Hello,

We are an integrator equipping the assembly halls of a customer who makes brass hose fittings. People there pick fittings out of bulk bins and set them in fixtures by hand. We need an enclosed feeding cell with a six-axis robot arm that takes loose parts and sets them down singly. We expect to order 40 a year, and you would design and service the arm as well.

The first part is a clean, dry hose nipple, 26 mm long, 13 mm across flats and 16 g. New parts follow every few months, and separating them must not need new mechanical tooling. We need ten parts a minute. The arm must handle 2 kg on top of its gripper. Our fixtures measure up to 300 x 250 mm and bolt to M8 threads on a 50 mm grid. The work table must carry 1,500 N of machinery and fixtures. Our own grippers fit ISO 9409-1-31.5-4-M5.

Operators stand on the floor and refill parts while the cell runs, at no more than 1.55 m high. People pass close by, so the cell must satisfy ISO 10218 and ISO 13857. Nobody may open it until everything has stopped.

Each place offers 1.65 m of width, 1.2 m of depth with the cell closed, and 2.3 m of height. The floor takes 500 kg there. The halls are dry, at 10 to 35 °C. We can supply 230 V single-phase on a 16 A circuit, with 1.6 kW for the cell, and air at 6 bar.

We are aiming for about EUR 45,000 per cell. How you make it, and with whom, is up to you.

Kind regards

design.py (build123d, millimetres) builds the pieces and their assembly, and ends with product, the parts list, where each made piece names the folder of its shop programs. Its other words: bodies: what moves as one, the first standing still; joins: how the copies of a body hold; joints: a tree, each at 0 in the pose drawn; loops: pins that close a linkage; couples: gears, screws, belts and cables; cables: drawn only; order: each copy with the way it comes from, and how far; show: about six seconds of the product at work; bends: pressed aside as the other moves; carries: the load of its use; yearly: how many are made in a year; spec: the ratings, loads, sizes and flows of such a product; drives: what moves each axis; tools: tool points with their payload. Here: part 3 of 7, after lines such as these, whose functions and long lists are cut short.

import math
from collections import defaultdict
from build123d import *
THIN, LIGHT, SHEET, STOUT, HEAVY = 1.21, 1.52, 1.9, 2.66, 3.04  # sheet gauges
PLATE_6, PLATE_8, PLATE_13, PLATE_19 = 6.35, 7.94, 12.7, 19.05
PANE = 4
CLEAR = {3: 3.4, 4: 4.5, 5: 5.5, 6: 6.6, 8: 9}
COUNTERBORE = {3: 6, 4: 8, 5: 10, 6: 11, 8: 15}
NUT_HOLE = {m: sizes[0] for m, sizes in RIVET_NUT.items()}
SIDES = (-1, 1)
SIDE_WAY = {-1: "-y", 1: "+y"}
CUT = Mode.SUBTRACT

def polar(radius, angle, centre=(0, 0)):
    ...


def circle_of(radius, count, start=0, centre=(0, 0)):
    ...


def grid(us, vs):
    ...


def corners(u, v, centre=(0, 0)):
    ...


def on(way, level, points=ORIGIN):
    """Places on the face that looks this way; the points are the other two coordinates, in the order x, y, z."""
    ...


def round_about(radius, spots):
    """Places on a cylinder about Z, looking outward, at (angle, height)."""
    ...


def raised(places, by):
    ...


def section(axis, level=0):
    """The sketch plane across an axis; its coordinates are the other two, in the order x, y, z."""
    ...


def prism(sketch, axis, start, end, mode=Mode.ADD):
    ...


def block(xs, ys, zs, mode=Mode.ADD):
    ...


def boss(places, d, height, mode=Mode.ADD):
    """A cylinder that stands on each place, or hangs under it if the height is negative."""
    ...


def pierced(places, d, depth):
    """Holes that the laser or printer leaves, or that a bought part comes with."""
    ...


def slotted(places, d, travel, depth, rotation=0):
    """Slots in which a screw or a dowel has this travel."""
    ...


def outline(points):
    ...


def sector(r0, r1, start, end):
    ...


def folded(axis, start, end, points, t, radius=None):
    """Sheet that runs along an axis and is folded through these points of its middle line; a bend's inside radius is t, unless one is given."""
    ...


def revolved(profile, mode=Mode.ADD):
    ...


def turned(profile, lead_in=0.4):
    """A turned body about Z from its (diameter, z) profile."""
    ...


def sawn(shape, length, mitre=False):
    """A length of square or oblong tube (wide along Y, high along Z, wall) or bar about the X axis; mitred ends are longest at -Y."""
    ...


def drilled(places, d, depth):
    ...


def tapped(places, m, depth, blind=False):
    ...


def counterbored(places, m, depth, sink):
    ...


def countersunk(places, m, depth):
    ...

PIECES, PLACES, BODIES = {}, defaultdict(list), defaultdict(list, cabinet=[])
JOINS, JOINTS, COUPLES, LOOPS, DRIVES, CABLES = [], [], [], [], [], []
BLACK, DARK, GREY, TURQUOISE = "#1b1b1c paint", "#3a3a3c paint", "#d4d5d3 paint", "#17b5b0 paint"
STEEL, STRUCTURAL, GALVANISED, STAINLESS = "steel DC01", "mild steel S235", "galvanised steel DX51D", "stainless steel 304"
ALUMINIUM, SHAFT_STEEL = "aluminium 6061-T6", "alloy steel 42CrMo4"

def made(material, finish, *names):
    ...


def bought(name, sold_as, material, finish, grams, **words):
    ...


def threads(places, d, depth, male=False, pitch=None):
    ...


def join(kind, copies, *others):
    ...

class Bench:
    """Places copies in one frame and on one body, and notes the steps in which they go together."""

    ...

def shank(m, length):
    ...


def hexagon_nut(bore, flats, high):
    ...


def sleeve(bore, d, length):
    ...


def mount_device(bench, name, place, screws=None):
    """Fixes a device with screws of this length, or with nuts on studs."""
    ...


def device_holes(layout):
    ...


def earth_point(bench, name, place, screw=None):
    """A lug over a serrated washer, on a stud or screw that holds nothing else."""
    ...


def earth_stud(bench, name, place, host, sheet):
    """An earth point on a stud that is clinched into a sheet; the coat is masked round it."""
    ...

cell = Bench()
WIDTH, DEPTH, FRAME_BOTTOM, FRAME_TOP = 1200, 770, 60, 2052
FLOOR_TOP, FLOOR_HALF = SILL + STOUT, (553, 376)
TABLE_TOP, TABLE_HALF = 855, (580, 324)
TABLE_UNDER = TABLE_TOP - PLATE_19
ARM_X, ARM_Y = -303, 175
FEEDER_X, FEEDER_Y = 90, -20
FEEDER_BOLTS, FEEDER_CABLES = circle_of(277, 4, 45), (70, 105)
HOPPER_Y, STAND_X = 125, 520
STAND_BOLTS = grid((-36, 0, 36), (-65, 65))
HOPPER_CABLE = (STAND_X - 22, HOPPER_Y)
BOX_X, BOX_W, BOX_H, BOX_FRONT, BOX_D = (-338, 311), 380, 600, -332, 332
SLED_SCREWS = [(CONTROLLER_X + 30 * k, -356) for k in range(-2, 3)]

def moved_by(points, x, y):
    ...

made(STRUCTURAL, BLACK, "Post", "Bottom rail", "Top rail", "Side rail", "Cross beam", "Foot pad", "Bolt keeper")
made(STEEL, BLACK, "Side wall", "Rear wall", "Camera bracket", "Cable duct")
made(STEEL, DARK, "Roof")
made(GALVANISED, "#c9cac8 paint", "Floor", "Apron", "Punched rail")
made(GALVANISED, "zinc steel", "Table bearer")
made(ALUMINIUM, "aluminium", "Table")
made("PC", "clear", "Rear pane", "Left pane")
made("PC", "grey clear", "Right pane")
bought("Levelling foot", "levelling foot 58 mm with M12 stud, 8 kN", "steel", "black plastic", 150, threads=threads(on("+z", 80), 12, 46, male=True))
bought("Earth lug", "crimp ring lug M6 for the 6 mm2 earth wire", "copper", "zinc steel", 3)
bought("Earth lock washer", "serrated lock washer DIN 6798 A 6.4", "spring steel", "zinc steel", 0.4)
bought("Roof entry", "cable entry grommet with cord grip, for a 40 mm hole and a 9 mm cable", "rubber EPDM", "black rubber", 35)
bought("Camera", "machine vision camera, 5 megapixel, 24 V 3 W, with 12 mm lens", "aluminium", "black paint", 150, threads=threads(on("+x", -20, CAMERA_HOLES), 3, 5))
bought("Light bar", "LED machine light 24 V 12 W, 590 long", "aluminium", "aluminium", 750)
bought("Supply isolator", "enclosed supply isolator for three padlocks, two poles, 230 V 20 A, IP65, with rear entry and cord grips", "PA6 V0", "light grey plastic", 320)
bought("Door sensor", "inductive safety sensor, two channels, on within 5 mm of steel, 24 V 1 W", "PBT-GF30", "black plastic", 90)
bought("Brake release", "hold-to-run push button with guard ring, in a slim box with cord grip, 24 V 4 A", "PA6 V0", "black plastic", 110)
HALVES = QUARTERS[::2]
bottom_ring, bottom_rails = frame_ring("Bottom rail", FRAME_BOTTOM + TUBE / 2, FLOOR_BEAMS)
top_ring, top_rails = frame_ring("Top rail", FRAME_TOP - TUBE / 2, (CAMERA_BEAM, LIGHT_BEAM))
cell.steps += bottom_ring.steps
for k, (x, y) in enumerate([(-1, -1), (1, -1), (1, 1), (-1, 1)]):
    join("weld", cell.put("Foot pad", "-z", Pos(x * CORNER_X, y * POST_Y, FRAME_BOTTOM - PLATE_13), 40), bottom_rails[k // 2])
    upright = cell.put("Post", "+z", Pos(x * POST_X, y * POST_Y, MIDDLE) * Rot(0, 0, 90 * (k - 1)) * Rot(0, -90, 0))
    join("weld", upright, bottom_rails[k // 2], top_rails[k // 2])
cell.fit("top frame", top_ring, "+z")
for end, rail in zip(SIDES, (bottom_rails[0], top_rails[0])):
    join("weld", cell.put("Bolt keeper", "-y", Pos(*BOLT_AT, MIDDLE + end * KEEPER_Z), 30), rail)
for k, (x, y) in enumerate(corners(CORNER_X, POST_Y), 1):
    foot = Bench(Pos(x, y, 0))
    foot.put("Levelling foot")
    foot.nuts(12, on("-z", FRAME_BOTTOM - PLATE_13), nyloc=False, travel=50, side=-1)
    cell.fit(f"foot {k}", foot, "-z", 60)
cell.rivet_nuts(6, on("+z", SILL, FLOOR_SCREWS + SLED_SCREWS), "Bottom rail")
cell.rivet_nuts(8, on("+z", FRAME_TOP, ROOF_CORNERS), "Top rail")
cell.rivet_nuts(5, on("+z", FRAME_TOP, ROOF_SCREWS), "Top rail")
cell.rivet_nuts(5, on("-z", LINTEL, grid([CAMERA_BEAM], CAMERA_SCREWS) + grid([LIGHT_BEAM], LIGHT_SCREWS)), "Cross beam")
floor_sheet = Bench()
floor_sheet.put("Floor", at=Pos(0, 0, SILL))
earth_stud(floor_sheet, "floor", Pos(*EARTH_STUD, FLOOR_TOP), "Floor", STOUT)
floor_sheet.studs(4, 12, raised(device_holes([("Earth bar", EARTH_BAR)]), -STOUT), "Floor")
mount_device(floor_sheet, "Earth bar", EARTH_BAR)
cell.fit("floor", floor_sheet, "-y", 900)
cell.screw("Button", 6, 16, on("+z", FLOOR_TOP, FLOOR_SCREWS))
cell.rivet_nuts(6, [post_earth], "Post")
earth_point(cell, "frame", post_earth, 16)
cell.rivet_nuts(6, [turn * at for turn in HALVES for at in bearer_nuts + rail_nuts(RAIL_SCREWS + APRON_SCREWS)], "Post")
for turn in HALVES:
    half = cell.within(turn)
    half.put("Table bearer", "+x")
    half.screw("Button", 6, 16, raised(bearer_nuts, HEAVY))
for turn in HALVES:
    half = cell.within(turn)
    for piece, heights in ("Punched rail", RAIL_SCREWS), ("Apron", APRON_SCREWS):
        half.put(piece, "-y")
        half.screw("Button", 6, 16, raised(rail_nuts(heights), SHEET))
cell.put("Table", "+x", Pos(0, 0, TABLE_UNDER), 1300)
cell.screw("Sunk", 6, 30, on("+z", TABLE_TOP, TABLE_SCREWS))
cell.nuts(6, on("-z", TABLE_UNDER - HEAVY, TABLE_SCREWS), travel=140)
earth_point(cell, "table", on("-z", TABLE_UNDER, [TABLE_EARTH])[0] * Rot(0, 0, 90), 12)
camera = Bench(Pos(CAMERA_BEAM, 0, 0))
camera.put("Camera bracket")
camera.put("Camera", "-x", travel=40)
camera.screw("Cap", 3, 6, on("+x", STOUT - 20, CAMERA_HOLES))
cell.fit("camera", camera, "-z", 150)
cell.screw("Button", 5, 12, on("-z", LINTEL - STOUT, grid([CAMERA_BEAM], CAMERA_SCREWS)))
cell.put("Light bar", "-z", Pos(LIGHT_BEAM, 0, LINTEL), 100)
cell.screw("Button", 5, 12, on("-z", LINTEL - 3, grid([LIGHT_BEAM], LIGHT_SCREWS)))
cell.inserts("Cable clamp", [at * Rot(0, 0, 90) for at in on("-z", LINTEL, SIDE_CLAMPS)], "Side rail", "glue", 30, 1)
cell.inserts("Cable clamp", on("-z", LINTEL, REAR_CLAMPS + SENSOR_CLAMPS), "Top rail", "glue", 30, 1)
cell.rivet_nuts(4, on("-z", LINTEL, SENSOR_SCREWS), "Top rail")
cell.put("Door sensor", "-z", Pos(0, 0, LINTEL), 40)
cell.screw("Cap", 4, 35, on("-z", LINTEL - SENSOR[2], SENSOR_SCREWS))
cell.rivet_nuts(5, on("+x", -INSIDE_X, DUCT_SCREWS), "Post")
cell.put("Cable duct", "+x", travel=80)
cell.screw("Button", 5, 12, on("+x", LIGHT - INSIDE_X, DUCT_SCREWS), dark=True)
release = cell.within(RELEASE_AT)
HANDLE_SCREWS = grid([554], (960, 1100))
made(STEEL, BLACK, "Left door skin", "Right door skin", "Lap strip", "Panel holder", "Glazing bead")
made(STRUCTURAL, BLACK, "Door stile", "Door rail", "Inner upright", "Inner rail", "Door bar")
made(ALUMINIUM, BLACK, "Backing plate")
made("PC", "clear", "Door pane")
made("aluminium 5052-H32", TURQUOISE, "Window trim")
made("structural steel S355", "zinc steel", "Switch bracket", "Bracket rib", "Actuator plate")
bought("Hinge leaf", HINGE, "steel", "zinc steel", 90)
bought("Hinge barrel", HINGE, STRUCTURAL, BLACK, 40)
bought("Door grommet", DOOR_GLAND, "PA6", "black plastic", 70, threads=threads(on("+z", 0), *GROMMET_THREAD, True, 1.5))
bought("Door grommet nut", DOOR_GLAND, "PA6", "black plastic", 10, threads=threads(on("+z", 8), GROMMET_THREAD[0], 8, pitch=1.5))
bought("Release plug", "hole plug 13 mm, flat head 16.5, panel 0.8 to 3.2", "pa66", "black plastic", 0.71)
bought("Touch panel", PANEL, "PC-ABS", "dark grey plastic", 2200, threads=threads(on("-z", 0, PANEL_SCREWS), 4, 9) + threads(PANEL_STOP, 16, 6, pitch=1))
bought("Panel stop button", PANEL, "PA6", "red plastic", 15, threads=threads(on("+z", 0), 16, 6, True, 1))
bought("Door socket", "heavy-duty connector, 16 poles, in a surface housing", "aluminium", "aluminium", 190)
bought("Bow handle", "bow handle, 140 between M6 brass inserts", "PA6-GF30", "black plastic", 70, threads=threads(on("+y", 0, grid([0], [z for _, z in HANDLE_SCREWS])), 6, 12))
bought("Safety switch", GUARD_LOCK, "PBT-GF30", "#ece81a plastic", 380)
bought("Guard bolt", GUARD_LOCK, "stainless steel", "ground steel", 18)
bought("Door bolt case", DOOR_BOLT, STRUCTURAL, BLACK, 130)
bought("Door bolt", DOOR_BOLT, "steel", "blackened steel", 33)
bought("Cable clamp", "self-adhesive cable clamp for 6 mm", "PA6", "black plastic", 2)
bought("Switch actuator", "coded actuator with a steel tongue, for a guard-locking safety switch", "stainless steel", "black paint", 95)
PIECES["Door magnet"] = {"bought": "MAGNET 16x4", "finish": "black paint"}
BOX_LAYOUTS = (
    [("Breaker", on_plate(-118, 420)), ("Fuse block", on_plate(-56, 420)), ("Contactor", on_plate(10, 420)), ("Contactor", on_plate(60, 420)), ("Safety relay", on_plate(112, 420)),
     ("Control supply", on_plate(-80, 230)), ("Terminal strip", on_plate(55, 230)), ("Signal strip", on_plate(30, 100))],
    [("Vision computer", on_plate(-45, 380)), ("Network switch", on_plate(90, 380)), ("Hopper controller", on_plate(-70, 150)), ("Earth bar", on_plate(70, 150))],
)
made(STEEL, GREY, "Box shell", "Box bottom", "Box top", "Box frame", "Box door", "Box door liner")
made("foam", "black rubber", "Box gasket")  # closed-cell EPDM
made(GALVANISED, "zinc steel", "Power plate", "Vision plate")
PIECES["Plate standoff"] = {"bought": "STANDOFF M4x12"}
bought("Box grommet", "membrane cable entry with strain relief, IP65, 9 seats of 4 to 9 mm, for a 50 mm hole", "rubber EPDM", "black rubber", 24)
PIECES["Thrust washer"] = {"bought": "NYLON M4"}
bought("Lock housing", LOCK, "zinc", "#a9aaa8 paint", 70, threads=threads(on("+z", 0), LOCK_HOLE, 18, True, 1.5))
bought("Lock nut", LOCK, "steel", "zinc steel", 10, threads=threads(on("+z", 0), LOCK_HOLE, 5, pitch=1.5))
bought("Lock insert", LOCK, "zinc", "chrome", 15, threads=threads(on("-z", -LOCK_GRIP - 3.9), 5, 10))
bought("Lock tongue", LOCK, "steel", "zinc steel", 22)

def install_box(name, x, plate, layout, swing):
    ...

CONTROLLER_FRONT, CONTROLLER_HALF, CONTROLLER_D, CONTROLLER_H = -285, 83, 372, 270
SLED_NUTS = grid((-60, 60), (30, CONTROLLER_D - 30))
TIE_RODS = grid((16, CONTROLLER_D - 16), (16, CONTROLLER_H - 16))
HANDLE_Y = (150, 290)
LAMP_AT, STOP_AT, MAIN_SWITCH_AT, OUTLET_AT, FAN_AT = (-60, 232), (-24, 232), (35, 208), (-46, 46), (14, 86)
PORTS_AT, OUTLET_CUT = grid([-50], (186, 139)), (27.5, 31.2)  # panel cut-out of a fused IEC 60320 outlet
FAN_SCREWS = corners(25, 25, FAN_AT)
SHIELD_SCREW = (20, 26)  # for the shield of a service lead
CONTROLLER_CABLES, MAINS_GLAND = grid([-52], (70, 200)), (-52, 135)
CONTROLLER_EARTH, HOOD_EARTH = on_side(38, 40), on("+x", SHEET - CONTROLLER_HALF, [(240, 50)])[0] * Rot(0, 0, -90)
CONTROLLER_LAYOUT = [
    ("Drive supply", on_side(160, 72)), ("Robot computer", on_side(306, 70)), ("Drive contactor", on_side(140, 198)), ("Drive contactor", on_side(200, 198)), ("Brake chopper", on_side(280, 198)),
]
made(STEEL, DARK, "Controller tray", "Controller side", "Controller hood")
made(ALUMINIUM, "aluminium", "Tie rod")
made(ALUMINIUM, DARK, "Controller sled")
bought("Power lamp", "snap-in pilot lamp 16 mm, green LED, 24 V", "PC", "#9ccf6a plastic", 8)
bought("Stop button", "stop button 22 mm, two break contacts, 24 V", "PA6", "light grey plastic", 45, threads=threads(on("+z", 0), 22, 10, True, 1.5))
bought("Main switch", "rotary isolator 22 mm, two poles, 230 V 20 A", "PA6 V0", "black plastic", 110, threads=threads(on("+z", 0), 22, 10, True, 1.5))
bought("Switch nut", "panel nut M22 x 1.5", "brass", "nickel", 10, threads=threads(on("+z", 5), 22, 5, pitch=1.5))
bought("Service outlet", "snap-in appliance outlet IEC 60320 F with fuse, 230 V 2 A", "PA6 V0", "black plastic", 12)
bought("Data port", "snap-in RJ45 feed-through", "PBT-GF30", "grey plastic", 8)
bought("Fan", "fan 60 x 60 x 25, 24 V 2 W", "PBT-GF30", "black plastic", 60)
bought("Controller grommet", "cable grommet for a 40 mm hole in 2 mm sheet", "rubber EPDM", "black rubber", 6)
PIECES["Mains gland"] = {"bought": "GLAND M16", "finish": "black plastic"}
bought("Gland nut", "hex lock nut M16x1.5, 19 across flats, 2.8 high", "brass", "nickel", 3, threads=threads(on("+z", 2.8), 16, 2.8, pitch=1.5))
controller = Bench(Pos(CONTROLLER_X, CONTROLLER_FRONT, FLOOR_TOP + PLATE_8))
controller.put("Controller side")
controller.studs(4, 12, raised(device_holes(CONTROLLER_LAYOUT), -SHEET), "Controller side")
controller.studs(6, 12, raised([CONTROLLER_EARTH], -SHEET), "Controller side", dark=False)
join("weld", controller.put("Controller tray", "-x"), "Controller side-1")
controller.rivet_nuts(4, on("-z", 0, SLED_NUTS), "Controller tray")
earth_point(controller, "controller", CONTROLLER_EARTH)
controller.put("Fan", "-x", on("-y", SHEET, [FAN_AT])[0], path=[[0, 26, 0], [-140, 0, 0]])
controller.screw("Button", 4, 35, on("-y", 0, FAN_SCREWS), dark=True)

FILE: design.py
controller.nuts(4, on("+y", SHEET + 25, FAN_SCREWS), travel=20)
controller.screw("Button", 4, 8, on("-y", 0, [SHIELD_SCREW]))
controller.nuts(4, on("+y", SHEET, [SHIELD_SCREW]), travel=20)
for device, place in CONTROLLER_LAYOUT:
    mount_device(controller, device, place)
controller.step([controller.lay("Tie rod", Pos(0, y, z)) for y, z in TIE_RODS], "-x", 170)
controller.screw("Button", 4, 8, on("+x", CONTROLLER_HALF, TIE_RODS), dark=True)
for piece, spot in ("Stop button", STOP_AT), ("Main switch", MAIN_SWITCH_AT):
    controller.each(piece, on("-y", 0, [spot]), 60)
    controller.each("Switch nut", on("+y", SHEET, [spot]), 48)
for piece, spots in ("Power lamp", [LAMP_AT]), ("Service outlet", [OUTLET_AT]), ("Data port", PORTS_AT):
    join("snap", controller.each(piece, on("-y", 0, spots), 60), "Controller tray-1")
join("snap", controller.each("Controller grommet", on("+y", CONTROLLER_D, CONTROLLER_CABLES), 20), "Controller tray-1")
controller.each("Mains gland", on("+y", CONTROLLER_D, [MAINS_GLAND]), 20)
controller.each("Gland nut", on("-y", CONTROLLER_D - SHEET, [MAINS_GLAND]), 12)
hood = Bench(controller.frame)
hood.put("Controller hood")
earth_stud(hood, "hood", HOOD_EARTH, "Controller hood", SHEET)
hood.put("Bow handle", "+z", Location(Plane((0, HANDLE_Y[0] - HANDLE_SCREWS[0][1], CONTROLLER_H), x_dir=(1, 0, 0), z_dir=(0, 1, 0))), 40)
hood.screw("Button", 6, 12, on("-z", CONTROLLER_H - SHEET, grid([0], HANDLE_Y)), dark=True)
controller.fit("controller hood", hood, "-x")
controller.screw("Button", 4, 8, on("-x", -CONTROLLER_HALF, TIE_RODS), dark=True)
controller.put("Controller sled", "-z", travel=30)
controller.screw("Sunk", 4, 16, on("-z", -PLATE_8, SLED_NUTS))


def install_controls():
    install_box("power box", BOX_X[0], "Power plate", BOX_LAYOUTS[0], 124)
    install_box("vision box", BOX_X[1], "Vision plate", BOX_LAYOUTS[1], 152)
    cell.fit("controller", controller, "-y", 500)
    cell.screw("Cap", 6, 25, on("+z", FLOOR_TOP + PLATE_8, SLED_SCREWS))


# ---------------------------------------------------------------- disc feeder
# It stands about its axis on the table; angles count from the side of the hopper.
# The disc turns clockwise: from the hopper over the striker, past the diverter, to the lit window.
FEEDER_BASE_D, FEEDER_R, PICK_HEIGHT, DISC_T, DISC_BACKING = 575, 264.7, 270, 2, 0.5
DISC_TOP = PLATE_19 + PICK_HEIGHT
SLIDE_TOP = DISC_TOP - DISC_T - 0.05
RING_TOP = SLIDE_TOP - HEAVY
RING_BOTTOM, RIM_TOP = RING_TOP - PLATE_19, SLIDE_TOP + PLATE_19
RIM_R, DISC_R = 245, 243.5
COLUMN, COLUMN_ANGLES = 19.05, range(27, 360, 90)
COLUMN_R = FEEDER_R - 0.15 - COLUMN / 2
COLUMNS, RIM_SCREWS = [polar(COLUMN_R, a) for a in COLUMN_ANGLES], circle_of(COLUMN_R, 4, 72)
SHROUD_R, SEAMS = FEEDER_R + 0.05, (-66, 31)
SHROUD_TOP_SCREWS = [(a, RIM_TOP - 9) for a in range(-63, 297, 30)]
SHROUD_MID_SCREWS = [(a, z) for a in (-63, 27, 117, 207) for z in (60, 172)] + [(-63, 236)]
VENTS, VENT_ANGLES = (56, 66), (237, 266)
FEEDER_SOCKETS = [(-24, 200), (-24, 140), (-24, 80)]
GUARD_ANGLES, GUARD_TOP = (-66, 31), RIM_TOP + 32
COVER_ANGLES, COVER_POSTS, COVER_POST = (-58, 20), [polar(COLUMN_R, a) for a in (-52, -10, 14)], 30
DIVERTER_FROM, DIVERTER_TO = Vector(polar(RIM_R - 1.4, -66)), Vector(polar(185, -100))  # its blade starts at the wall and slants into the lit window's track
DIVERTER_PLACE = Location(Plane(DIVERTER_FROM, x_dir=DIVERTER_TO - DIVERTER_FROM, z_dir=(0, 0, 1)))
DIVERTER_POSTS, DIVERTER_POST = [polar(COLUMN_R, a) for a in (-74, -98)], 16
RAMP_ANGLES, RAMP_HIGH, RAMP_SEAT, RAMP_SCREWS = (22, 80), 36, 8, [polar(COLUMN_R, a) for a in (38, 66)]  # under the hopper's lip
PEDESTAL_TOP, MOTOR_TOP, TORQUE_MOTOR_D = 118, 222, 130
PEDESTAL_SCREWS, MOTOR_SCREWS, CLAMP_SCREWS = circle_of(30, 4, 45), circle_of(55, 4, 45), circle_of(35, 4, 45)
HUB_BORE, CLAMP_D, CLAMP_H = 44, 116, 14
SLIDE_BORE = CLAMP_D + 16  # the disc flexes between the clamp's rim and the slide plate, and so takes up their difference in height
DISC_SPIGOT, DISC_LAND, DISC_SQUEEZE = 80, 90, 0.3  # the clamp seats on the spigot and squeezes the silicone by a fifth
LIGHT_X, LIGHT_HALF, LIGHT_T = (-215, -75), 92, 20  # the lit window
LIGHT_MIDDLE, WINDOW_T = sum(LIGHT_X) / 2, 3
LEG_FEET, LEG_HEADS = grid((LIGHT_MIDDLE - 18, LIGHT_MIDDLE + 18), [LIGHT_HALF + 24]), grid((LIGHT_MIDDLE - 18, LIGHT_MIDDLE + 18), [RING_TOP - LIGHT_T / 2])
STRIKER_ANGLE, STRIKER_STROKE, STRIKER_GAP = -30, 10, 4
STRIKER_AT, STRIKER_BAR = polar(160, STRIKER_ANGLE), (128, 22, 16)  # it strikes across the whole track
STRIKER_SHELF, STRIKER_BODY, STRIKER_SCREWS = 200, 48, corners(12.75, 12.75)
STRIKER_FEET, STRIKER_GUIDE = grid([80], (-16, 16)), [(0, 14)]
STRIKER_PLATE, STRIKER_BEND, STRIKER_TRAVEL = PLATE_6, 11, 12  # its bracket slides in two slots, to centre the bar in the slide plate
BAR_SCREWS, BAR_SINK = grid((-12, 12), [0]), 10.5
FEEDER_EARTH = Pos(150, 165, PLATE_19) * Rot(0, 0, -90)
FEEDER_LAYOUT = [
    ("Disc driver", Pos(140, 70, PLATE_19) * Rot(0, 0, 25)), ("Striker valve", Pos(10, -150, PLATE_19) * Rot(0, 0, 90)), ("Feeder module", Pos(-20, 175, PLATE_19) * Rot(0, 0, 90)),
]
WORKPIECES = [(170, 124), (160, 112), (98, 126), (170, 94), (168, 82), (144, 66), (106, 70), (160, 53), (170, 42), (170, 30), (168, 13), (136, -14),
              (128, -44), (110, -57), (89, -81), (129, -90), (157, -100), (94, -115), (143, -128), (148, -170), (102, 169), (160, 150), (170, 162), (108, 31)]


def turned_by(points, angle):
    return [polar(math.hypot(x, y), math.degrees(math.atan2(y, x)) + angle) for x, y in points]


def make_feeder_base():
    legs = [(x, side * y) for x, y in LEG_FEET for side in SIDES]
    with BuildPart() as base:
        with BuildSketch():
            Circle(FEEDER_BASE_D / 2)
            with Locations(FEEDER_CABLES):
                Circle(20, mode=CUT)
        extrude(amount=PLATE_19)
        drilled(on("+z", PLATE_19, FEEDER_BOLTS), CLEAR[8], PLATE_19)
        countersunk(on("-z", 0, COLUMNS + PEDESTAL_SCREWS), 6, PLATE_19)
        tapped(on("+z", PLATE_19, legs + moved_by(STRIKER_FEET, *STRIKER_AT)), 5, PLATE_19)
        tapped(device_holes(FEEDER_LAYOUT), 4, 8.5, blind=True)
        tapped([FEEDER_EARTH], 6, PLATE_19)
    return base.part


def make_feeder_column():
    length, middle = RING_BOTTOM - PLATE_19, (RING_BOTTOM + PLATE_19) / 2
    with BuildPart() as column:
        sawn((COLUMN, COLUMN, 0), length)
        tapped(on("+x", length / 2) + on("-x", -length / 2), 6, 13, blind=True)
        tapped(on("-z", -COLUMN / 2, [(z - middle, 0) for z in sorted({z for _, z in SHROUD_MID_SCREWS})]), 4, 8, blind=True)
    return column.part


def feeder_ring():
    with BuildSketch(mode=Mode.PRIVATE) as ring:
        Circle(FEEDER_R)
        Circle(RIM_R, mode=CUT)
    prism(ring.sketch, "z", 0, PLATE_19)

def make_support_ring():
    with BuildPart() as ring:
        feeder_ring()
        countersunk(on("+z", PLATE_19, COLUMNS), 6, PLATE_19)
        tapped(on("+z", PLATE_19, RIM_SCREWS), 5, PLATE_19)
    return ring.part


def make_wall_ring():
    with BuildPart() as ring:
        feeder_ring()
        countersunk(on("+z", PLATE_19, RIM_SCREWS), 5, PLATE_19)
        tapped(on("+z", PLATE_19, DIVERTER_POSTS + RAMP_SCREWS), 4, 9, blind=True)
        tapped(on("+z", PLATE_19, COVER_POSTS), 4, 12, blind=True)
        tapped(round_about(FEEDER_R, [(a, z - SLIDE_TOP) for a, z in SHROUD_TOP_SCREWS]), 4, 9, blind=True)
    return ring.part


def make_slide_plate():
    with BuildPart() as plate:
        with BuildSketch():
            Circle(FEEDER_R)
            Circle(SLIDE_BORE / 2, mode=CUT)
            with Locations((LIGHT_MIDDLE, 0)):
                RectangleRounded(LIGHT_X[1] - LIGHT_X[0], 2 * LIGHT_HALF, 6, mode=CUT)
            with Locations(STRIKER_AT):
                SlotOverall(STRIKER_BAR[0] + 4, STRIKER_BAR[1] + 4, rotation=STRIKER_ANGLE, mode=CUT)
        extrude(amount=HEAVY)
        pierced(on("+z", HEAVY, RIM_SCREWS), CLEAR[5], HEAVY)
    return plate.part


def make_light_window():
    with BuildPart() as window:
        with BuildSketch():
            RectangleRounded(LIGHT_X[1] - LIGHT_X[0] - 0.6, 2 * LIGHT_HALF - 0.6, 6)
        extrude(amount=WINDOW_T)
    return window.part


def make_backlight():
    with BuildPart() as light:
        block((LIGHT_X[0] - 4, LIGHT_X[1] + 4), (-LIGHT_HALF - 4, LIGHT_HALF + 4), (RING_TOP - LIGHT_T, RING_TOP))
        fillet(light.edges().filter_by(Axis.Z), 4)
        pierced(on("+y", LIGHT_HALF + 4, LEG_HEADS) + on("-y", -LIGHT_HALF - 4, LEG_HEADS), 4, 8)
    return light.part


def make_light_leg():
    y = LIGHT_HALF + 4 + STOUT / 2
    with BuildPart() as leg:
        folded("x", LIGHT_MIDDLE - 30, LIGHT_MIDDLE + 30, [(y, RING_TOP - 2), (y, PLATE_19 + STOUT / 2), (LIGHT_HALF + 34, PLATE_19 + STOUT / 2)], STOUT)
        pierced(on("+z", PLATE_19 + STOUT, LEG_FEET), CLEAR[5], STOUT)
        pierced(on("+y", y + STOUT / 2, LEG_HEADS), CLEAR[4], STOUT)
    return leg.part


def make_striker_bracket():
    t = STRIKER_PLATE
    top, foot = STRIKER_SHELF - t / 2, PLATE_19 + t / 2
    with BuildPart() as bracket:
        folded("y", -28, 28, [(-22, top), (36, top), (36, foot), (96, foot)], t, STRIKER_BEND)
        drilled(on("+z", STRIKER_SHELF, STRIKER_SCREWS), CLEAR[5], t)
        slotted(on("+z", PLATE_19 + t, STRIKER_FEET), CLEAR[5], STRIKER_TRAVEL, t)
    return bracket.part


def make_striker_cylinder():
    with BuildPart() as cylinder:
        with BuildSketch():
            RectangleRounded(36, 36, 4)
        extrude(amount=STRIKER_BODY)
        pierced(on("+z", STRIKER_BODY), 10.1, 8)
        pierced(on("+z", STRIKER_BODY, STRIKER_GUIDE), 4.1, 30)
        boss(on("+z", 12), 20.1, STRIKER_STROKE + 8, CUT)
        boss(on("+z", 28), 10.1, 14, CUT)
        pierced(on("-z", 0, STRIKER_SCREWS), 5, 10)
        pierced(on("-y", -18, grid([0], (9, 38))), 5, 6)
    return cylinder.part


YOKE_TOP, YOKE_T = SLIDE_TOP - STRIKER_GAP - STRIKER_BAR[2] - STRIKER_SHELF, 6
YOKE_THREADS = on("+z", YOKE_TOP, turned_by(BAR_SCREWS, STRIKER_ANGLE))


def make_striker_rod():
    with BuildPart() as rod:
        revolved([(0, 12), (20, 12), (20, 20), (10, 20), (10, YOKE_TOP - YOKE_T), (36, YOKE_TOP - YOKE_T), (36, YOKE_TOP), (0, YOKE_TOP)])
        boss(on("+z", 20, STRIKER_GUIDE), 4, YOKE_TOP - 21)
        pierced(YOKE_THREADS, 4, YOKE_T)
    return rod.part


def make_striker_head():
    length, wide, high = STRIKER_BAR
    with BuildPart() as head:
        with BuildSketch():
            SlotOverall(length, wide)
        extrude(amount=high)
        counterbored(on("+z", high, BAR_SCREWS), 4, high, BAR_SINK)
    return head.part


def make_motor_pedestal():
    high = PEDESTAL_TOP - PLATE_19
    with BuildPart() as pedestal:
        turned([(HUB_BORE, 0), (76, 0), (76, high - 12), (124, high - 12), (124, high), (HUB_BORE, high)], 0.8)
        tapped(on("-z", 0, PEDESTAL_SCREWS), 6, 13, blind=True)
        drilled(on("+z", high, MOTOR_SCREWS), CLEAR[6], 12)
    return pedestal.part


def make_disc_motor_stator():
    high = MOTOR_TOP - PEDESTAL_TOP
    with BuildPart() as stator:
        revolved([(61, 0), (TORQUE_MOTOR_D, 0), (TORQUE_MOTOR_D, high - 12.5), (60.1, high - 12.5), (60.1, 8), (61, 8)])
        pierced(on("-z", 0, MOTOR_SCREWS), 6, 12)
        block((60, 78), (-12, 12), (14, 38))
    return stator.part


def make_disc_motor_rotor():
    high = MOTOR_TOP - PEDESTAL_TOP
    with BuildPart() as rotor:
        revolved([(HUB_BORE, 4), (60, 4), (60, high - 12), (126, high - 12), (126, high), (HUB_BORE, high)])
        pierced(on("+z", high, MOTOR_SCREWS), 6, 11)
    return rotor.part


def make_drive_flange():
    land, high = DISC_TOP - DISC_T - MOTOR_TOP, DISC_TOP - DISC_SQUEEZE - MOTOR_TOP
    with BuildPart() as flange:
        turned([(HUB_BORE, 0), (124, 0), (124, 8), (DISC_LAND, 8), (DISC_LAND, land), (DISC_SPIGOT, land), (DISC_SPIGOT, high), (HUB_BORE, high)], 0.5)
        drilled(on("+z", 8, MOTOR_SCREWS), CLEAR[6], 8)
        tapped(on("+z", high, CLAMP_SCREWS), 6, 13.5, blind=True)
    return flange.part


def disc_ply(t):
    with BuildPart() as ply:
        with BuildSketch():
            Circle(DISC_R)
            Circle(DISC_SPIGOT / 2 + 0.2, mode=CUT)
        extrude(amount=t)
    return ply.part


def make_disc():
    return disc_ply(DISC_T - DISC_BACKING)


def make_disc_backing():  # clamped with the disc, it slides on the plate and carries the silicone, which clings to it
    return disc_ply(DISC_BACKING)


def make_clamp_flange():
    with BuildPart() as flange:
        turned([(HUB_BORE, -DISC_SQUEEZE), (DISC_LAND, -DISC_SQUEEZE), (DISC_LAND, 0), (CLAMP_D, 0), (CLAMP_D, 3), (88, CLAMP_H), (HUB_BORE, CLAMP_H)])
        counterbored(on("+z", CLAMP_H, CLAMP_SCREWS), 6, CLAMP_H + DISC_SQUEEZE, 6)
    return flange.part


def make_hub_plug():
    with BuildPart() as plug:
        turned([(0, -10), (HUB_BORE + 0.08, -10), (HUB_BORE + 0.08, 0), (56, 0), (56, 2), (30, 12), (0, 12)], 0.8)
    return plug.part


def within(angles, spots):
    return [(a, z) for a, z in spots if (a - angles[0]) % 360 < angles[1] - angles[0]]


def rolled(radius, t, angles, low, high):
    prism(sector(radius, radius + t, *angles), "z", low, high)


MAIN_ANGLES, PANEL_ANGLES = (SEAMS[1] + 0.1, SEAMS[0] + 359.9), (SEAMS[0] + 0.1, SEAMS[1] - 0.1)


def make_shroud():
    with BuildPart() as shroud:
        rolled(SHROUD_R, THIN, MAIN_ANGLES, PLATE_19 + 0.3, RIM_TOP)
        pierced(round_about(SHROUD_R + THIN, within(MAIN_ANGLES, SHROUD_TOP_SCREWS + SHROUD_MID_SCREWS)), CLEAR[4], 2)
        for z in VENTS:
            prism(sector(SHROUD_R - 1, SHROUD_R + 3, *VENT_ANGLES), "z", z - 1.5, z + 1.5, CUT)
    return shroud.part


def make_service_panel():
    with BuildPart() as panel:
        rolled(SHROUD_R, THIN, PANEL_ANGLES, PLATE_19 + 0.3, RIM_TOP)
        pierced(round_about(SHROUD_R + THIN, within(PANEL_ANGLES, SHROUD_TOP_SCREWS + SHROUD_MID_SCREWS)), CLEAR[4], 2)
        pierced(round_about(SHROUD_R + THIN, FEEDER_SOCKETS), 16.2, 2)
    return panel.part


def make_bounce_guard():
    with BuildPart() as guard:
        rolled(SHROUD_R + THIN, THIN, GUARD_ANGLES, RIM_TOP - 20, GUARD_TOP)
        pierced(round_about(SHROUD_R + 2 * THIN, within(GUARD_ANGLES, SHROUD_TOP_SCREWS)), CLEAR[4], 2)
    return guard.part


def make_feeder_socket():
    with BuildPart() as port:
        revolved([(0, 4), (10, 4), (10, 14), (16, 14), (16, 4), (21, 4), (21, 0), (16, 0), (16, -7), (14, -7), (14, -16), (0, -16)])
    return port.part


def make_socket_nut():
    with BuildPart() as nut:
        hexagon_nut(16, 19, 3)
    return nut.part


def make_cover_post():
    return sleeve(4.5, 12, COVER_POST)


def make_bounce_cover():
    with BuildPart() as cover:
        with BuildSketch():
            add(sector(64, FEEDER_R - 1, *COVER_ANGLES))
            fillet(vertices(), 4)
        extrude(amount=PANE)
        drilled(on("+z", PANE, COVER_POSTS), 4.5, PANE)
    return cover.part


def make_diverter():
    top, length = RIM_TOP + DIVERTER_POST + LIGHT / 2, (DIVERTER_TO - DIVERTER_FROM).length
    in_feeder = lambda places: [DIVERTER_PLACE.inverse() * at for at in places]
    with BuildPart() as diverter:
        folded("x", 0, length, [(LIGHT / 2, DISC_TOP + 2), (LIGHT / 2, top), (90, top)], LIGHT)
        boss(in_feeder(on("+z", 0)), 2 * FEEDER_R, 400, Mode.INTERSECT)
        with BuildSketch(mode=Mode.PRIVATE) as window:
            Polygon((36, 14), (length - 12, 14), (length - 12, 56), (96, 56), (36, 30), align=None)
            fillet(vertices(), 5)
        prism(window.sketch, "z", top - LIGHT, top + LIGHT, CUT)
        pierced(in_feeder(on("+z", top + LIGHT / 2, DIVERTER_POSTS)), CLEAR[4], LIGHT)
    return diverter.part


def make_diverter_post():
    return sleeve(4.5, 12, DIVERTER_POST)


def make_drop_ramp():
    inner, outer = RIM_R - 0.5, FEEDER_R - 0.2
    with BuildPart() as ramp:
        with BuildSketch(Plane.XZ.rotated((0, 0, RAMP_ANGLES[0]))):
            Polygon((inner, 0), (outer, 0), (outer, RAMP_HIGH), (outer - 3, RAMP_HIGH), (inner, 2), align=None)
        revolve(axis=Axis.Z, revolution_arc=RAMP_ANGLES[1] - RAMP_ANGLES[0])
        boss(on("+z", RAMP_SEAT, RAMP_SCREWS), COUNTERBORE[4], RAMP_HIGH, CUT)
        pierced(on("+z", RAMP_SEAT, RAMP_SCREWS), CLEAR[4], RAMP_SEAT)
    return ramp.part


def make_workpiece():
    with BuildPart() as fitting:
        with BuildSketch(section("x", -4)):
            RegularPolygon(6.5, 6, major_radius=False)
        extrude(amount=9)
        boss(on("+x", -13), 10, 26)
        pierced(on("+x", 13), 6, 26)
    return fitting.part


made(ALUMINIUM, "aluminium", "Feeder base", "Feeder column", "Support ring", "Wall ring", "Motor pedestal", "Drive flange", "Clamp flange", "Hub plug")
made(STAINLESS, "stainless steel", "Slide plate", "Light leg", "Striker bracket", "Shroud", "Service panel", "Bounce guard", "Diverter")
made("acrylic", "white plastic", "Light window")
made("acetal (POM)", "white plastic", "Striker head")
made("silicone", "#35dcf0 plastic", "Disc")
made("PET", "white plastic", "Disc backing")
PIECES["Disc backing"]["flexible"] = True
made("PA12", "white plastic", "Drop ramp")
made("PC", "clear", "Bounce cover")
bought("Backlight", "LED backlight 148 x 192, infrared, 24 V 14 W", "aluminium", "aluminium", 800, threads=threads(on("+y", LIGHT_HALF + 4, LEG_HEADS) + on("-y", -LIGHT_HALF - 4, LEG_HEADS), 4, 8))
STRIKER = "guided compact air cylinder with yoke plate and elastic cushions, bore 20, stroke 10, 6 bar, 1 m/s"
bought("Striker cylinder", STRIKER, "aluminium", "aluminium", 120, threads=threads(on("-z", 0, STRIKER_SCREWS), 5, 10))
bought("Striker rod", STRIKER, "stainless steel", "ground steel", 70, threads=threads(YOKE_THREADS, 4, YOKE_T))
DISC_MOTOR = "direct-drive servo motor 130 x 104 with bearing and encoder, 230 V 400 W, 10 N m, peak 30"
bought("Disc motor stator", DISC_MOTOR, "steel", "black paint", 4600, threads=threads(on("-z", 0, MOTOR_SCREWS), 6, 12))
bought("Disc motor rotor", DISC_MOTOR, "steel", "ground steel", 1700, threads=threads(on("+z", MOTOR_TOP - PEDESTAL_TOP, MOTOR_SCREWS), 6, 11))
bought("Feeder socket", "circular panel socket M16 for service signals, 24 V", "brass", "nickel", 18, threads=threads(on("+z", 0), 16, 7, True, 1))
bought("Socket nut", "panel nut M16 x 1", "brass", "nickel", 3, threads=threads(on("+z", 3), 16, 3, pitch=1))
bought("Cover post", "spacer sleeve 4.5 x 12 x 30", "aluminium", "aluminium", 8)
bought("Diverter post", "spacer sleeve 4.5 x 12 x 16", "aluminium", "aluminium", 4)
bought("Workpiece", "brass hose nipple, 13 across flats, 26 long", "brass", "#d8cfa8 paint", 16, prop=True)

feeder = Bench(Pos(FEEDER_X, FEEDER_Y, TABLE_TOP))
disc = feeder.at(body="disc")
feeder.put("Feeder base")
disc_drive = Bench(feeder.frame)
disc_drive.put("Motor pedestal", at=Pos(0, 0, PLATE_19))
disc_motor = disc_drive.step([disc_drive.lay("Disc motor stator", Pos(0, 0, PEDESTAL_TOP)), disc_drive.lay("Disc motor rotor", Pos(0, 0, PEDESTAL_TOP), "disc")], "+z")
disc_drive.screw("Cap", 6, 22, on("-z", PEDESTAL_TOP - 12, MOTOR_SCREWS))
feeder.fit("disc drive", disc_drive, "+z")
feeder.step([feeder.lay("Feeder column", Pos(*polar(COLUMN_R, a), (RING_BOTTOM + PLATE_19) / 2) * Rot(0, 0, a) * Rot(0, -90, 0)) for a in COLUMN_ANGLES], "+z")
feeder.screw("Sunk", 6, 30, on("-z", 0, COLUMNS + PEDESTAL_SCREWS))
disc.put("Drive flange", "+z", Pos(0, 0, MOTOR_TOP))
disc.screw("Cap", 6, 18, on("+z", MOTOR_TOP + 8, MOTOR_SCREWS))
for device, place in FEEDER_LAYOUT:
    mount_device(feeder, device, place, 10)
earth_point(feeder, "feeder", FEEDER_EARTH, 12)
lamp = Bench(feeder.frame)
lamp.put("Backlight")
for turn in HALVES:
    leg = lamp.within(Pos(LIGHT_MIDDLE, 0, 0) * turn * Pos(-LIGHT_MIDDLE, 0, 0))
    leg.put("Light leg", "+y", travel=40)
    leg.screw("Button", 4, 10, on("+y", LIGHT_HALF + 4 + STOUT, LEG_HEADS))
feeder.fit("backlight", lamp, "+z")
feeder.screw("Cap", 5, 12, on("+z", PLATE_19 + STOUT, [(x, side * y) for x, y in LEG_FEET for side in SIDES]))
striker = Bench(feeder.frame * Pos(*STRIKER_AT, 0))
striker.put("Striker bracket")
striker_parts = striker.step([striker.lay("Striker cylinder", Pos(0, 0, STRIKER_SHELF)), striker.lay("Striker rod", Pos(0, 0, STRIKER_SHELF), "striker")], "+z", 40)
striker.screw("Cap", 5, 14, on("-z", STRIKER_SHELF - STRIKER_PLATE, STRIKER_SCREWS))
striker_bar = striker.within(Pos(0, 0, STRIKER_SHELF + YOKE_TOP) * Rot(0, 0, STRIKER_ANGLE), "striker")
striker_bar.put("Striker head", "+z", travel=20)
striker_bar.screw("Cap", 4, 12, on("+z", STRIKER_BAR[2] - BAR_SINK, BAR_SCREWS), travel=25)
feeder.fit("striker", striker, "+z")
feeder.screw("Cap", 5, 16, on("+z", PLATE_19 + STRIKER_PLATE, moved_by(STRIKER_FEET, *STRIKER_AT)))
feeder.put("Support ring", "+z", Pos(0, 0, RING_BOTTOM))
feeder.screw("Sunk", 6, 30, on("+z", RING_TOP, COLUMNS))
feeder.put("Slide plate", "+z", Pos(0, 0, RING_TOP))
join("glue", feeder.put("Light window", "+z", Pos(LIGHT_MIDDLE, 0, RING_TOP)), "Backlight-1")
feeder.put("Wall ring", "+z", Pos(0, 0, SLIDE_TOP))
feeder.screw("Sunk", 5, 35, on("+z", RIM_TOP, RIM_SCREWS))
disc.put("Disc backing", "+z", Pos(0, 0, DISC_TOP - DISC_T))
disc.put("Disc", "+z", Pos(0, 0, DISC_TOP - DISC_T + DISC_BACKING))
disc.put("Clamp flange", "+z", Pos(0, 0, DISC_TOP))
disc.screw("Cap", 6, 20, on("+z", DISC_TOP + CLAMP_H - 6, CLAMP_SCREWS))
join("press", disc.put("Hub plug", "+z", Pos(0, 0, DISC_TOP + CLAMP_H), 30), "Clamp flange-1")
feeder.put("Shroud", "+z", travel=320)
hatch = Bench(feeder.frame)
hatch.put("Service panel")
hatch.each("Feeder socket", round_about(SHROUD_R + THIN, FEEDER_SOCKETS), 30)
hatch.each("Socket nut", round_about(SHROUD_R - 3.23, FEEDER_SOCKETS), 20, -1)
feeder.fit("service panel", hatch, (*polar(1, sum(SEAMS) / 2), 0), 120)
feeder.put("Bounce guard", "+z", travel=60)
feeder.screw("Button", 4, 8, round_about(SHROUD_R + THIN, within(MAIN_ANGLES, SHROUD_TOP_SCREWS) + SHROUD_MID_SCREWS))
feeder.screw("Button", 4, 10, round_about(SHROUD_R + 2 * THIN, within(GUARD_ANGLES, SHROUD_TOP_SCREWS)))
feeder.each("Diverter post", on("+z", RIM_TOP, DIVERTER_POSTS))
feeder.put("Diverter", "+z", DIVERTER_PLACE, 50)
feeder.screw("Button", 4, 25, on("+z", RIM_TOP + DIVERTER_POST + LIGHT, DIVERTER_POSTS))
feeder.put("Drop ramp", "+z", Pos(0, 0, RIM_TOP), 50)
feeder.screw("Cap", 4, 14, on("+z", RIM_TOP + RAMP_SEAT, RAMP_SCREWS), travel=45)
join("rests", disc.step([disc.lay("Workpiece", Pos(*polar(r, a), DISC_TOP + 6.5) * Rot(0, 0, 67 * k)) for k, (r, a) in enumerate(WORKPIECES)], "+z", 60), "Disc-1")
feeder.each("Cover post", on("+z", RIM_TOP, COVER_POSTS))
feeder.put("Bounce cover", "+z", Pos(0, 0, RIM_TOP + COVER_POST), 40)
feeder.screw("Button", 4, 45, feeder.washers("Pane washer", on("+z", RIM_TOP + COVER_POST + PANE, COVER_POSTS)))
feeder.joint("disc", "cabinet", "disc", "+z", (0, 0, MOTOR_TOP - 30))
striker.joint("striker", "cabinet", "striker", "+z", (0, 0, STRIKER_SHELF + 30), "slide", range=[0, STRIKER_STROKE])
DRIVES += [{"joint": "disc", "by": disc_motor, "rated": 10, "peak": 30, "speed": 180}, {"joint": "striker", "by": striker_parts, "rated": 150, "peak": 188, "speed": 800}]

# ---------------------------------------------------------------- hopper
# Its X is the cabinet's; its Y runs from the middle of the trough.
STAND_TOP, CRADLE_X, CRADLE_BOTTOM, STAND_TUBE = 1112, (442, 880), 1025, (76.2, 101.6, 3.175)
CRADLE_HALF = STAND_TUBE[1] / 2 + 2 * STOUT
CRADLE_PEG, CRADLE_HOLE, CRADLE_NOTCH = (498, 1082), (529, 1041), (44, 1053, 1094)  # a screw on each side pegs the cradle to its column
on_cradle = lambda side, spot: on(SIDE_WAY[side], side * CRADLE_HALF, [spot])
TROUGH_X, TROUGH_TOP, TROUGH_BOTTOM, TROUGH_HALF = (252, 866), 1378, 1268, (48, 62)
TROUGH_SHOULDER, TROUGH_LIP = TROUGH_TOP - 40, 10
VIBRATOR_X, VIBRATOR_STROKE, THROW_ANGLE = (548, 790), 0.5, 18  # the leaf springs lean, so each stroke lifts the parts as it sends them on
VIBRATOR_FEET, TROUGH_SCREWS = grid((572, 700), (-38, 38)), grid((572, 766), (-22, 22))
HOUSING_X, HOUSING_HALF, HOUSING_Z = (716, 884), 144, (1012, 1406)
HOUSING_SCREWS = grid((822, 858), (-24, 24))
BUFFER, BUFFER_PLATE, BUFFER_STUD, BUFFER_NUT = 20, 2, 18, 6  # the vibrator floats on four, at about 22 Hz
VIBRATOR_SEAT = STAND_TOP + BUFFER
CRADLE_EARTH = on("-y", CRADLE_HALF - STOUT, [(660, 1056)])[0] * Rot(0, 0, -90)
STRAP_EARTH, TROUGH_EARTH = on("-y", -CRADLE_HALF, [(780, 1060)])[0] * Rot(0, 0, 180), on("+x", TROUGH_X[1] + LIGHT, [(0, 1320)])[0]  # a strap bridges the buffers
# A clear tunnel closes the guard from the wall to the housing
TUNNEL_X, TUNNEL_SCREW_X = (WIDTH / 2 + SHEET + 1, 744), 730
TUNNEL_SIDE_SCREWS, TUNNEL_TOP_SCREWS = grid([TUNNEL_SCREW_X], (1040, 1209, 1378)), grid([TUNNEL_SCREW_X], (-115, 0, 115))
# Parts are poured into a funnel, four part lengths wide, that hangs free in the trough; they leave under its front wall, 60 above the trough's floor.
# Only a hand gets round that corner, and disc and arm stay more than 230 beyond it (ISO 13857)
FUNNEL_X, FUNNEL_THROAT, FUNNEL_MOUTH, FUNNEL_RIM, FUNNEL_BOTTOM = (752, 858), 53, 78, 100, TROUGH_BOTTOM + LIGHT + 60  # the three widths are halves
FUNNEL_SCREWS = grid((775, 835), [91])


def make_stand_foot():
    with BuildPart() as foot:
        with BuildSketch():
            RectangleRounded(100, 156, 6)
            with Locations((HOPPER_CABLE[0] - STAND_X, 0)):
                Circle(10, mode=CUT)
        extrude(amount=PLATE_13)
        drilled(on("+z", PLATE_13, STAND_BOLTS), CLEAR[8], PLATE_13)
    return foot.part


STAND_LENGTH = STAND_TOP - STOUT - TABLE_TOP - PLATE_13


def make_stand_column():
    peg = CRADLE_PEG[1] - (STAND_TOP - STOUT - STAND_LENGTH / 2), CRADLE_PEG[0] - STAND_X
    with BuildPart() as column:
        sawn(STAND_TUBE, STAND_LENGTH)
        drilled(on("+z", STAND_TUBE[1] / 2, [peg]) + on("-z", -STAND_TUBE[1] / 2, [peg]), CLEAR[6], STAND_TUBE[2])
    return column.part


def make_cradle():
    y, z, (deep, low, high) = CRADLE_HALF - STOUT / 2, STAND_TOP - STOUT / 2, CRADLE_NOTCH
    with BuildPart() as cradle:
        folded("x", *CRADLE_X, [(-y, CRADLE_BOTTOM), (-y, z), (y, z), (y, CRADLE_BOTTOM)], STOUT)
        with BuildSketch(section("z", STAND_TOP)):
            with Locations((462, 0)):
                RectangleRounded(24, 60, 6)
            with Locations((STAND_X - 8, 0), (636, 0)):
                RectangleRounded(44, 60, 6)
        extrude(amount=-STOUT, mode=CUT)
        prism(outline([(545, 1092), (625, 1092), (605, 1062), (565, 1062)]), "y", -80, 80, CUT)
        prism(outline([(CRADLE_X[0], low), (CRADLE_X[0] + deep, high), (CRADLE_X[0], high)]), "y", -80, 80, CUT)
        for side in SIDES:
            tapped(on_cradle(side, CRADLE_PEG), 6, STOUT)
            pierced(on_cradle(side, CRADLE_HOLE), 10, STOUT)
        pierced(on("+z", STAND_TOP, VIBRATOR_FEET + HOUSING_SCREWS), CLEAR[6], STOUT)
        drilled([CRADLE_EARTH, STRAP_EARTH], 6, STOUT)
    return cradle.part


def make_buffer_foot():
    with BuildPart() as foot:
        revolved([*shank(6, BUFFER_STUD), (6, 0), (BUFFER - 0.6, 0), (BUFFER - 0.6, BUFFER_PLATE), (0, BUFFER_PLATE)])
    return foot.part


def make_buffer_rubber():
    top, nut = BUFFER - BUFFER_PLATE, BUFFER - BUFFER_NUT - 1
    with BuildPart() as rubber:
        revolved([(0, BUFFER_PLATE), (BUFFER, BUFFER_PLATE), (BUFFER, top), (9.4, top), (9.4, nut), (0, nut)])
    return rubber.part


def make_buffer_cap():
    under, floor = BUFFER - BUFFER_PLATE, BUFFER - BUFFER_NUT
    with BuildPart() as cap:
        revolved([(0, floor - 1), (9.4, floor - 1), (9.4, under), (BUFFER - 0.6, under), (BUFFER - 0.6, BUFFER), (6, BUFFER), (6, floor), (0, floor)])
    return cap.part


def make_lead_bush():  # it lines the table and the stand's foot
    with BuildPart() as bush:
        revolved([(15, -2), (23, -2), (23, 0), (19.8, 0), (19.8, PLATE_19 + PLATE_13 + 2), (15, PLATE_19 + PLATE_13 + 2)])
    return bush.part

def make_vibrator_base():
    x0, x1 = VIBRATOR_X
    with BuildPart() as base:
        block((x0 + 10, x1), (-47, 47), (VIBRATOR_SEAT, VIBRATOR_SEAT + 8))
        block((x0 + 10, x1), (-28, 28), (VIBRATOR_SEAT, VIBRATOR_SEAT + 50))
        block((x0 + 80, x1 - 80), (-24, 24), (VIBRATOR_SEAT + 50, VIBRATOR_SEAT + 92))
        for x in x0 + 10, x1 - 34:
            prism(outline([(x, VIBRATOR_SEAT + 48), (x + 3, VIBRATOR_SEAT + 48), (x + 24, TROUGH_BOTTOM - 22.2), (x + 21, TROUGH_BOTTOM - 22.2)]), "y", -26, 26)
        pierced(on("+z", VIBRATOR_SEAT + 8, VIBRATOR_FEET), CLEAR[6], 8)
    return base.part


def make_vibrator_top():
    with BuildPart() as top:
        block(VIBRATOR_X, (-29, 29), (TROUGH_BOTTOM - 22, TROUGH_BOTTOM))
        block((VIBRATOR_X[1] - 78, VIBRATOR_X[1] - 66), (-24, 24), (VIBRATOR_SEAT + 56, TROUGH_BOTTOM - 20))
        pierced(on("+z", TROUGH_BOTTOM, TROUGH_SCREWS), 6, 12)
    return top.part


def trough_line(inset):
    low, high = TROUGH_HALF[0] - inset, TROUGH_HALF[1] - inset
    half = [(low, TROUGH_BOTTOM + inset), (high, TROUGH_SHOULDER), (high, TROUGH_TOP)]
    return [(-y, z) for y, z in half[::-1]] + half


def make_trough():
    lip = TROUGH_HALF[1] + TROUGH_LIP
    with BuildPart() as trough:
        folded("x", *TROUGH_X, [(-lip, TROUGH_TOP), *trough_line(LIGHT / 2), (lip, TROUGH_TOP)], LIGHT)
        pierced(on("+z", TROUGH_BOTTOM + LIGHT, TROUGH_SCREWS), CLEAR[6], LIGHT)
        pierced(on("+y", 80, grid([TROUGH_X[0] + 36], (TROUGH_SHOULDER - 16, TROUGH_SHOULDER - 32))), 6, 160)
    return trough.part


def make_trough_end():
    with BuildPart() as end:
        prism(outline(trough_line(0)), "x", TROUGH_X[1], TROUGH_X[1] + LIGHT)
        drilled([TROUGH_EARTH], 6, LIGHT)
    return end.part


def make_hopper_housing():
    x, y = HOUSING_X[1] - LIGHT / 2, HOUSING_HALF - LIGHT / 2
    with BuildPart() as housing:
        folded("z", *HOUSING_Z, [(HOUSING_X[0], -y), (x, -y), (x, y), (HOUSING_X[0], y)], LIGHT)
        pierced([at for side in SIDES for at in on(SIDE_WAY[side], side * HOUSING_HALF, TUNNEL_SIDE_SCREWS)], NUT_HOLE[4], LIGHT)
    return housing.part


def make_housing_shelf():
    y, z = HOUSING_HALF - LIGHT - STOUT / 2, STAND_TOP + STOUT / 2
    with BuildPart() as shelf:
        folded("x", 804, 876, [(-y, STAND_TOP + 24), (-y, z), (y, z), (y, STAND_TOP + 24)], STOUT)
        pierced(on("+z", STAND_TOP + STOUT, HOUSING_SCREWS), NUT_HOLE[6], STOUT)
    return shelf.part


def make_housing_floor():
    half = HOUSING_HALF - LIGHT
    with BuildPart() as floor:
        block((HOUSING_X[0], HOUSING_X[1] - LIGHT), (-half, half), (HOUSING_Z[0], HOUSING_Z[0] + SHEET))
        fillet(floor.edges().filter_by(Axis.Z).group_by(Axis.X)[-1], 2)
        pierced(on("-z", HOUSING_Z[0], TUNNEL_TOP_SCREWS), NUT_HOLE[4], SHEET)
        pierced(on("-z", HOUSING_Z[0], HOUSING_SCREWS), 13, SHEET)
    return floor.part


def make_housing_top():
    half = HOUSING_HALF - LIGHT
    with BuildPart() as top:
        block((HOUSING_X[0], HOUSING_X[1] - LIGHT), (-half, half), (HOUSING_Z[1] - SHEET, HOUSING_Z[1]))
        fillet(top.edges().filter_by(Axis.Z).group_by(Axis.X)[-1], 2)
        with BuildSketch(section("z", HOUSING_Z[1])), Locations((sum(FUNNEL_X) / 2, 0)):
            RectangleRounded(FUNNEL_X[1] - FUNNEL_X[0] + 5, 2 * FUNNEL_MOUTH + 5, 1)
        extrude(amount=-SHEET, mode=CUT)
        pierced(on("+z", HOUSING_Z[1], TUNNEL_TOP_SCREWS + [(x, side * y) for x, y in FUNNEL_SCREWS for side in SIDES]), NUT_HOLE[4], SHEET)
    return top.part


def funnel_line():
    """The middle of a side, from its mouth down a slope of 45 degrees to its lower edge."""
    mouth = HOUSING_Z[1] + LIGHT / 2
    return [(FUNNEL_MOUTH, mouth), (FUNNEL_THROAT, mouth - FUNNEL_MOUTH + FUNNEL_THROAT), (FUNNEL_THROAT, FUNNEL_BOTTOM)]


def make_funnel_side():
    with BuildPart() as side:
        folded("x", *FUNNEL_X, [(FUNNEL_RIM, HOUSING_Z[1] + LIGHT / 2), *funnel_line()], LIGHT)
        pierced(on("+z", HOUSING_Z[1] + LIGHT, FUNNEL_SCREWS), CLEAR[4], LIGHT)
    return side.part


def make_funnel_end():
    with BuildPart() as end:
        prism(outline([(side * (y + LIGHT / 2), z) for side in SIDES for y, z in funnel_line()[::side]]), "x", FUNNEL_X[1], FUNNEL_X[1] + LIGHT)
    return end.part


def tunnel_pane(low, high, screws):
    with BuildPart() as part:
        block(TUNNEL_X, (low, high), (0, PANE))
        fillet(part.edges().filter_by(Axis.Z), 3)
        drilled(on("+z", PANE, screws), 5, PANE)
    return part.part


def make_tunnel_side():
    return tunnel_pane(*HOUSING_Z, TUNNEL_SIDE_SCREWS)


def make_tunnel_lid():  # one above and one below
    return tunnel_pane(-HOUSING_HALF - PANE, HOUSING_HALF + PANE, TUNNEL_TOP_SCREWS)


made(STRUCTURAL, "#9a9b9a paint", "Stand foot")
made(STRUCTURAL, BLACK, "Stand column")
made(STEEL, BLACK, "Cradle")
made(STAINLESS, "stainless steel", "Trough", "Trough end", "Funnel side", "Funnel end")
made(STEEL, DARK, "Hopper housing", "Housing shelf", "Housing floor", "Housing top")
made("PC", "clear", "Tunnel side", "Tunnel lid")
BUFFER_NAME = "rubber buffer mount 20 x 20 M6, stud 18 mm and tapped hole"
bought("Buffer foot", BUFFER_NAME, "steel", "zinc steel", 8.6, threads=threads(on("+z", 0), 6, BUFFER_STUD, male=True))
bought("Buffer rubber", BUFFER_NAME, "rubber", "black rubber", 5.6, flexible=True)
bought("Buffer cap", BUFFER_NAME, "steel", "zinc steel", 5.8, threads=threads(on("+z", BUFFER), 6, BUFFER_NUT))
bought("Lead bush", "flanged cable bush 15 x 20 x 34", "PA6", "black plastic", 6)
VIBRATOR = "linear vibratory drive with electromagnet and leaf springs, 230 V 80 W"
bought("Vibrator base", VIBRATOR, "steel", "#b4b5b4 paint", 7500)
bought("Vibrator top", VIBRATOR, "aluminium", "#b4b5b4 paint", 950, threads=threads(on("+z", TROUGH_BOTTOM, TROUGH_SCREWS), 6, 12))

hopper = Bench(Pos(0, HOPPER_Y, 0))
hopper.put("Stand foot", at=Pos(STAND_X, 0, TABLE_TOP))
column_place = Location(Plane((STAND_X, 0, STAND_TOP - STOUT - STAND_LENGTH / 2), x_dir=(0, 0, 1), z_dir=(0, 1, 0)))
join("weld", hopper.put("Stand column", "+z", column_place), "Stand foot-1", hopper.put("Cradle", "+z"))
for side in SIDES:
    hopper.screw("Button", 6, 10, on_cradle(side, CRADLE_PEG))
earth_stud(hopper, "hopper", CRADLE_EARTH, "Cradle", STOUT)
earth_stud(hopper, "cradle", STRAP_EARTH, "Cradle", STOUT)
for place in on("+z", STAND_TOP, VIBRATOR_FEET):
    hopper.step([hopper.lay(f"Buffer {part}", place) for part in ("foot", "rubber", "cap")], "+z", 30)
hopper.nuts(6, on("-z", STAND_TOP - STOUT, VIBRATOR_FEET), travel=20)
vibrator = hopper.step([hopper.lay("Vibrator base"), hopper.lay("Vibrator top", body="trough")], "+z")
hopper.screw("Cap", 6, 12, on("+z", VIBRATOR_SEAT + 8, VIBRATOR_FEET))
trough = Bench(hopper.frame, "trough")
join("weld", trough.put("Trough"), trough.put("Trough end", "+x", travel=20))
earth_stud(trough, "trough", TROUGH_EARTH, "Trough end", LIGHT)
hopper.fit("trough", trough, "+z")
hopper.at(body="trough").screw("Button", 6, 10, on("+z", TROUGH_BOTTOM + LIGHT, TROUGH_SCREWS))
hopper.joint("hopper", "cabinet", "trough", (-polar(1, THROW_ANGLE)[0], 0, polar(1, THROW_ANGLE)[1]), (sum(VIBRATOR_X) / 2, 0, TROUGH_BOTTOM - 22), "slide", range=[-VIBRATOR_STROKE, VIBRATOR_STROKE])
DRIVES.append({"joint": "hopper", "by": vibrator, "rated": 150, "peak": 200, "speed": 200})


def install_feeder():
    cell.fit("feeder", feeder, "-y", path=[[0, 0, 10], [0, -700, 0]])
    cell.at(feeder.frame).screw("Cap", 8, 35, on("+z", PLATE_19, FEEDER_BOLTS), travel=380)
    cell.fit("hopper", hopper, "+x", path=[[0, 0, 10], [500, 0, 0]])
    cell.screw("Hexagon", 8, 30, on("+z", TABLE_TOP + PLATE_13, moved_by(STAND_BOLTS, STAND_X, HOPPER_Y)))
    join("glue", cell.put("Lead bush", "-z", Pos(*HOPPER_CABLE, TABLE_UNDER), path=[[0, 0, -160], [0, -600, 0]]), "Table-1")


def cover_hopper():
    housing = Bench(hopper.frame)
    walls = housing.put("Hopper housing")
    join("weld", [housing.put(piece, "-x") for piece in ("Housing shelf", "Housing floor", "Housing top")], walls)
    housing.rivet_nuts(6, on("-z", STAND_TOP, HOUSING_SCREWS), "Housing shelf")
    funnel_seats = on("+z", HOUSING_Z[1], [(x, side * y) for x, y in FUNNEL_SCREWS for side in SIDES])
    housing.rivet_nuts(4, funnel_seats, "Housing top")
    faces = [("Tunnel side", "Hopper housing", SIDE_WAY[side], side * HOUSING_HALF, TUNNEL_SIDE_SCREWS, Pos(0, side * HOUSING_HALF + PANE * (side > 0), 0) * Rot(90, 0, 0)) for side in SIDES]
    faces += [("Tunnel lid", "Housing floor", "-z", HOUSING_Z[0], TUNNEL_TOP_SCREWS, Pos(0, 0, HOUSING_Z[0] - PANE)), ("Tunnel lid", "Housing top", "+z", HOUSING_Z[1], TUNNEL_TOP_SCREWS, Pos(0, 0, HOUSING_Z[1]))]
    for piece, host, way, level, screws, place in faces:
        housing.rivet_nuts(4, on(way, level, screws), host)
        housing.put(piece, way, place, 30)
        housing.screw("Button", 4, 14, housing.washers("Pane washer", raised(on(way, level, screws), PANE), dark=True), dark=True)
    cell.fit("hopper housing", housing, "+x", 320)
    cell.at(hopper.frame).screw("Button", 6, 16, on("-z", STAND_TOP - STOUT, HOUSING_SCREWS), travel=150)
    funnel, middle = Bench(hopper.frame), Pos(sum(FUNNEL_X) / 2, 0, 0)
    turns = [middle * turn * middle.inverse() for turn in HALVES]
    first = funnel.put("Funnel end")
    sides = funnel.step([funnel.lay("Funnel side", turn) for turn in turns], "-x", 20)
    join("weld", sides, first, funnel.put("Funnel end", "-x", turns[1], 20))
    cell.fit("funnel", funnel, "+z", 100)
    cell.at(hopper.frame).screw("Button", 4, 10, raised(funnel_seats, LIGHT))


# ---------------------------------------------------------------- arm: axes and pose
SHOULDER_X, SHOULDER_Z, CRANK_Z = -25, 301, 207
LINK, KNEE_BEND, CHEEK, FOREARM, FLANGE = 160, 50, 185, 262, 57
LINK_ANGLE, FOREARM_ANGLE, WRIST_ANGLE = 121, -16, 50  # as it stands: link and forearm above the level, tool below the forearm
BASE_FRAME = Pos(ARM_X, ARM_Y, TABLE_TOP)
LINK_FRAME = BASE_FRAME * Pos(SHOULDER_X, 0, SHOULDER_Z) * Rot(0, -LINK_ANGLE, 0)
CHEEK_FRAME = LINK_FRAME * Pos(LINK, 0, 0) * Rot(0, KNEE_BEND, 0)
CHEEK_ANGLE = LINK_ANGLE - KNEE_BEND
FOREARM_FRAME = CHEEK_FRAME * Pos(CHEEK, 0, 0) * Rot(0, CHEEK_ANGLE - FOREARM_ANGLE, 0)
WRIST_FRAME = FOREARM_FRAME * Pos(FOREARM, 0, 0) * Rot(0, WRIST_ANGLE, 0)
# The arm's own ranges. Axes 1 and 4 meet a stop just beyond theirs; the computer's safe position monitoring keeps the arm clear of panes, feeder and hopper
RANGES = {"base": [-170, 170], "shoulder": [-61, 119], "elbow": [-195, 20], "roll": [-170, 170], "wrist": [-115 - WRIST_ANGLE, 115 - WRIST_ANGLE], "flange": [-300, 300]}


def flank(side, y, x=0, z=0):
    """A frame on one side of a link: X along the link, Z outward."""
    return on(SIDE_WAY[side], side * y, [(x, z)])[0]
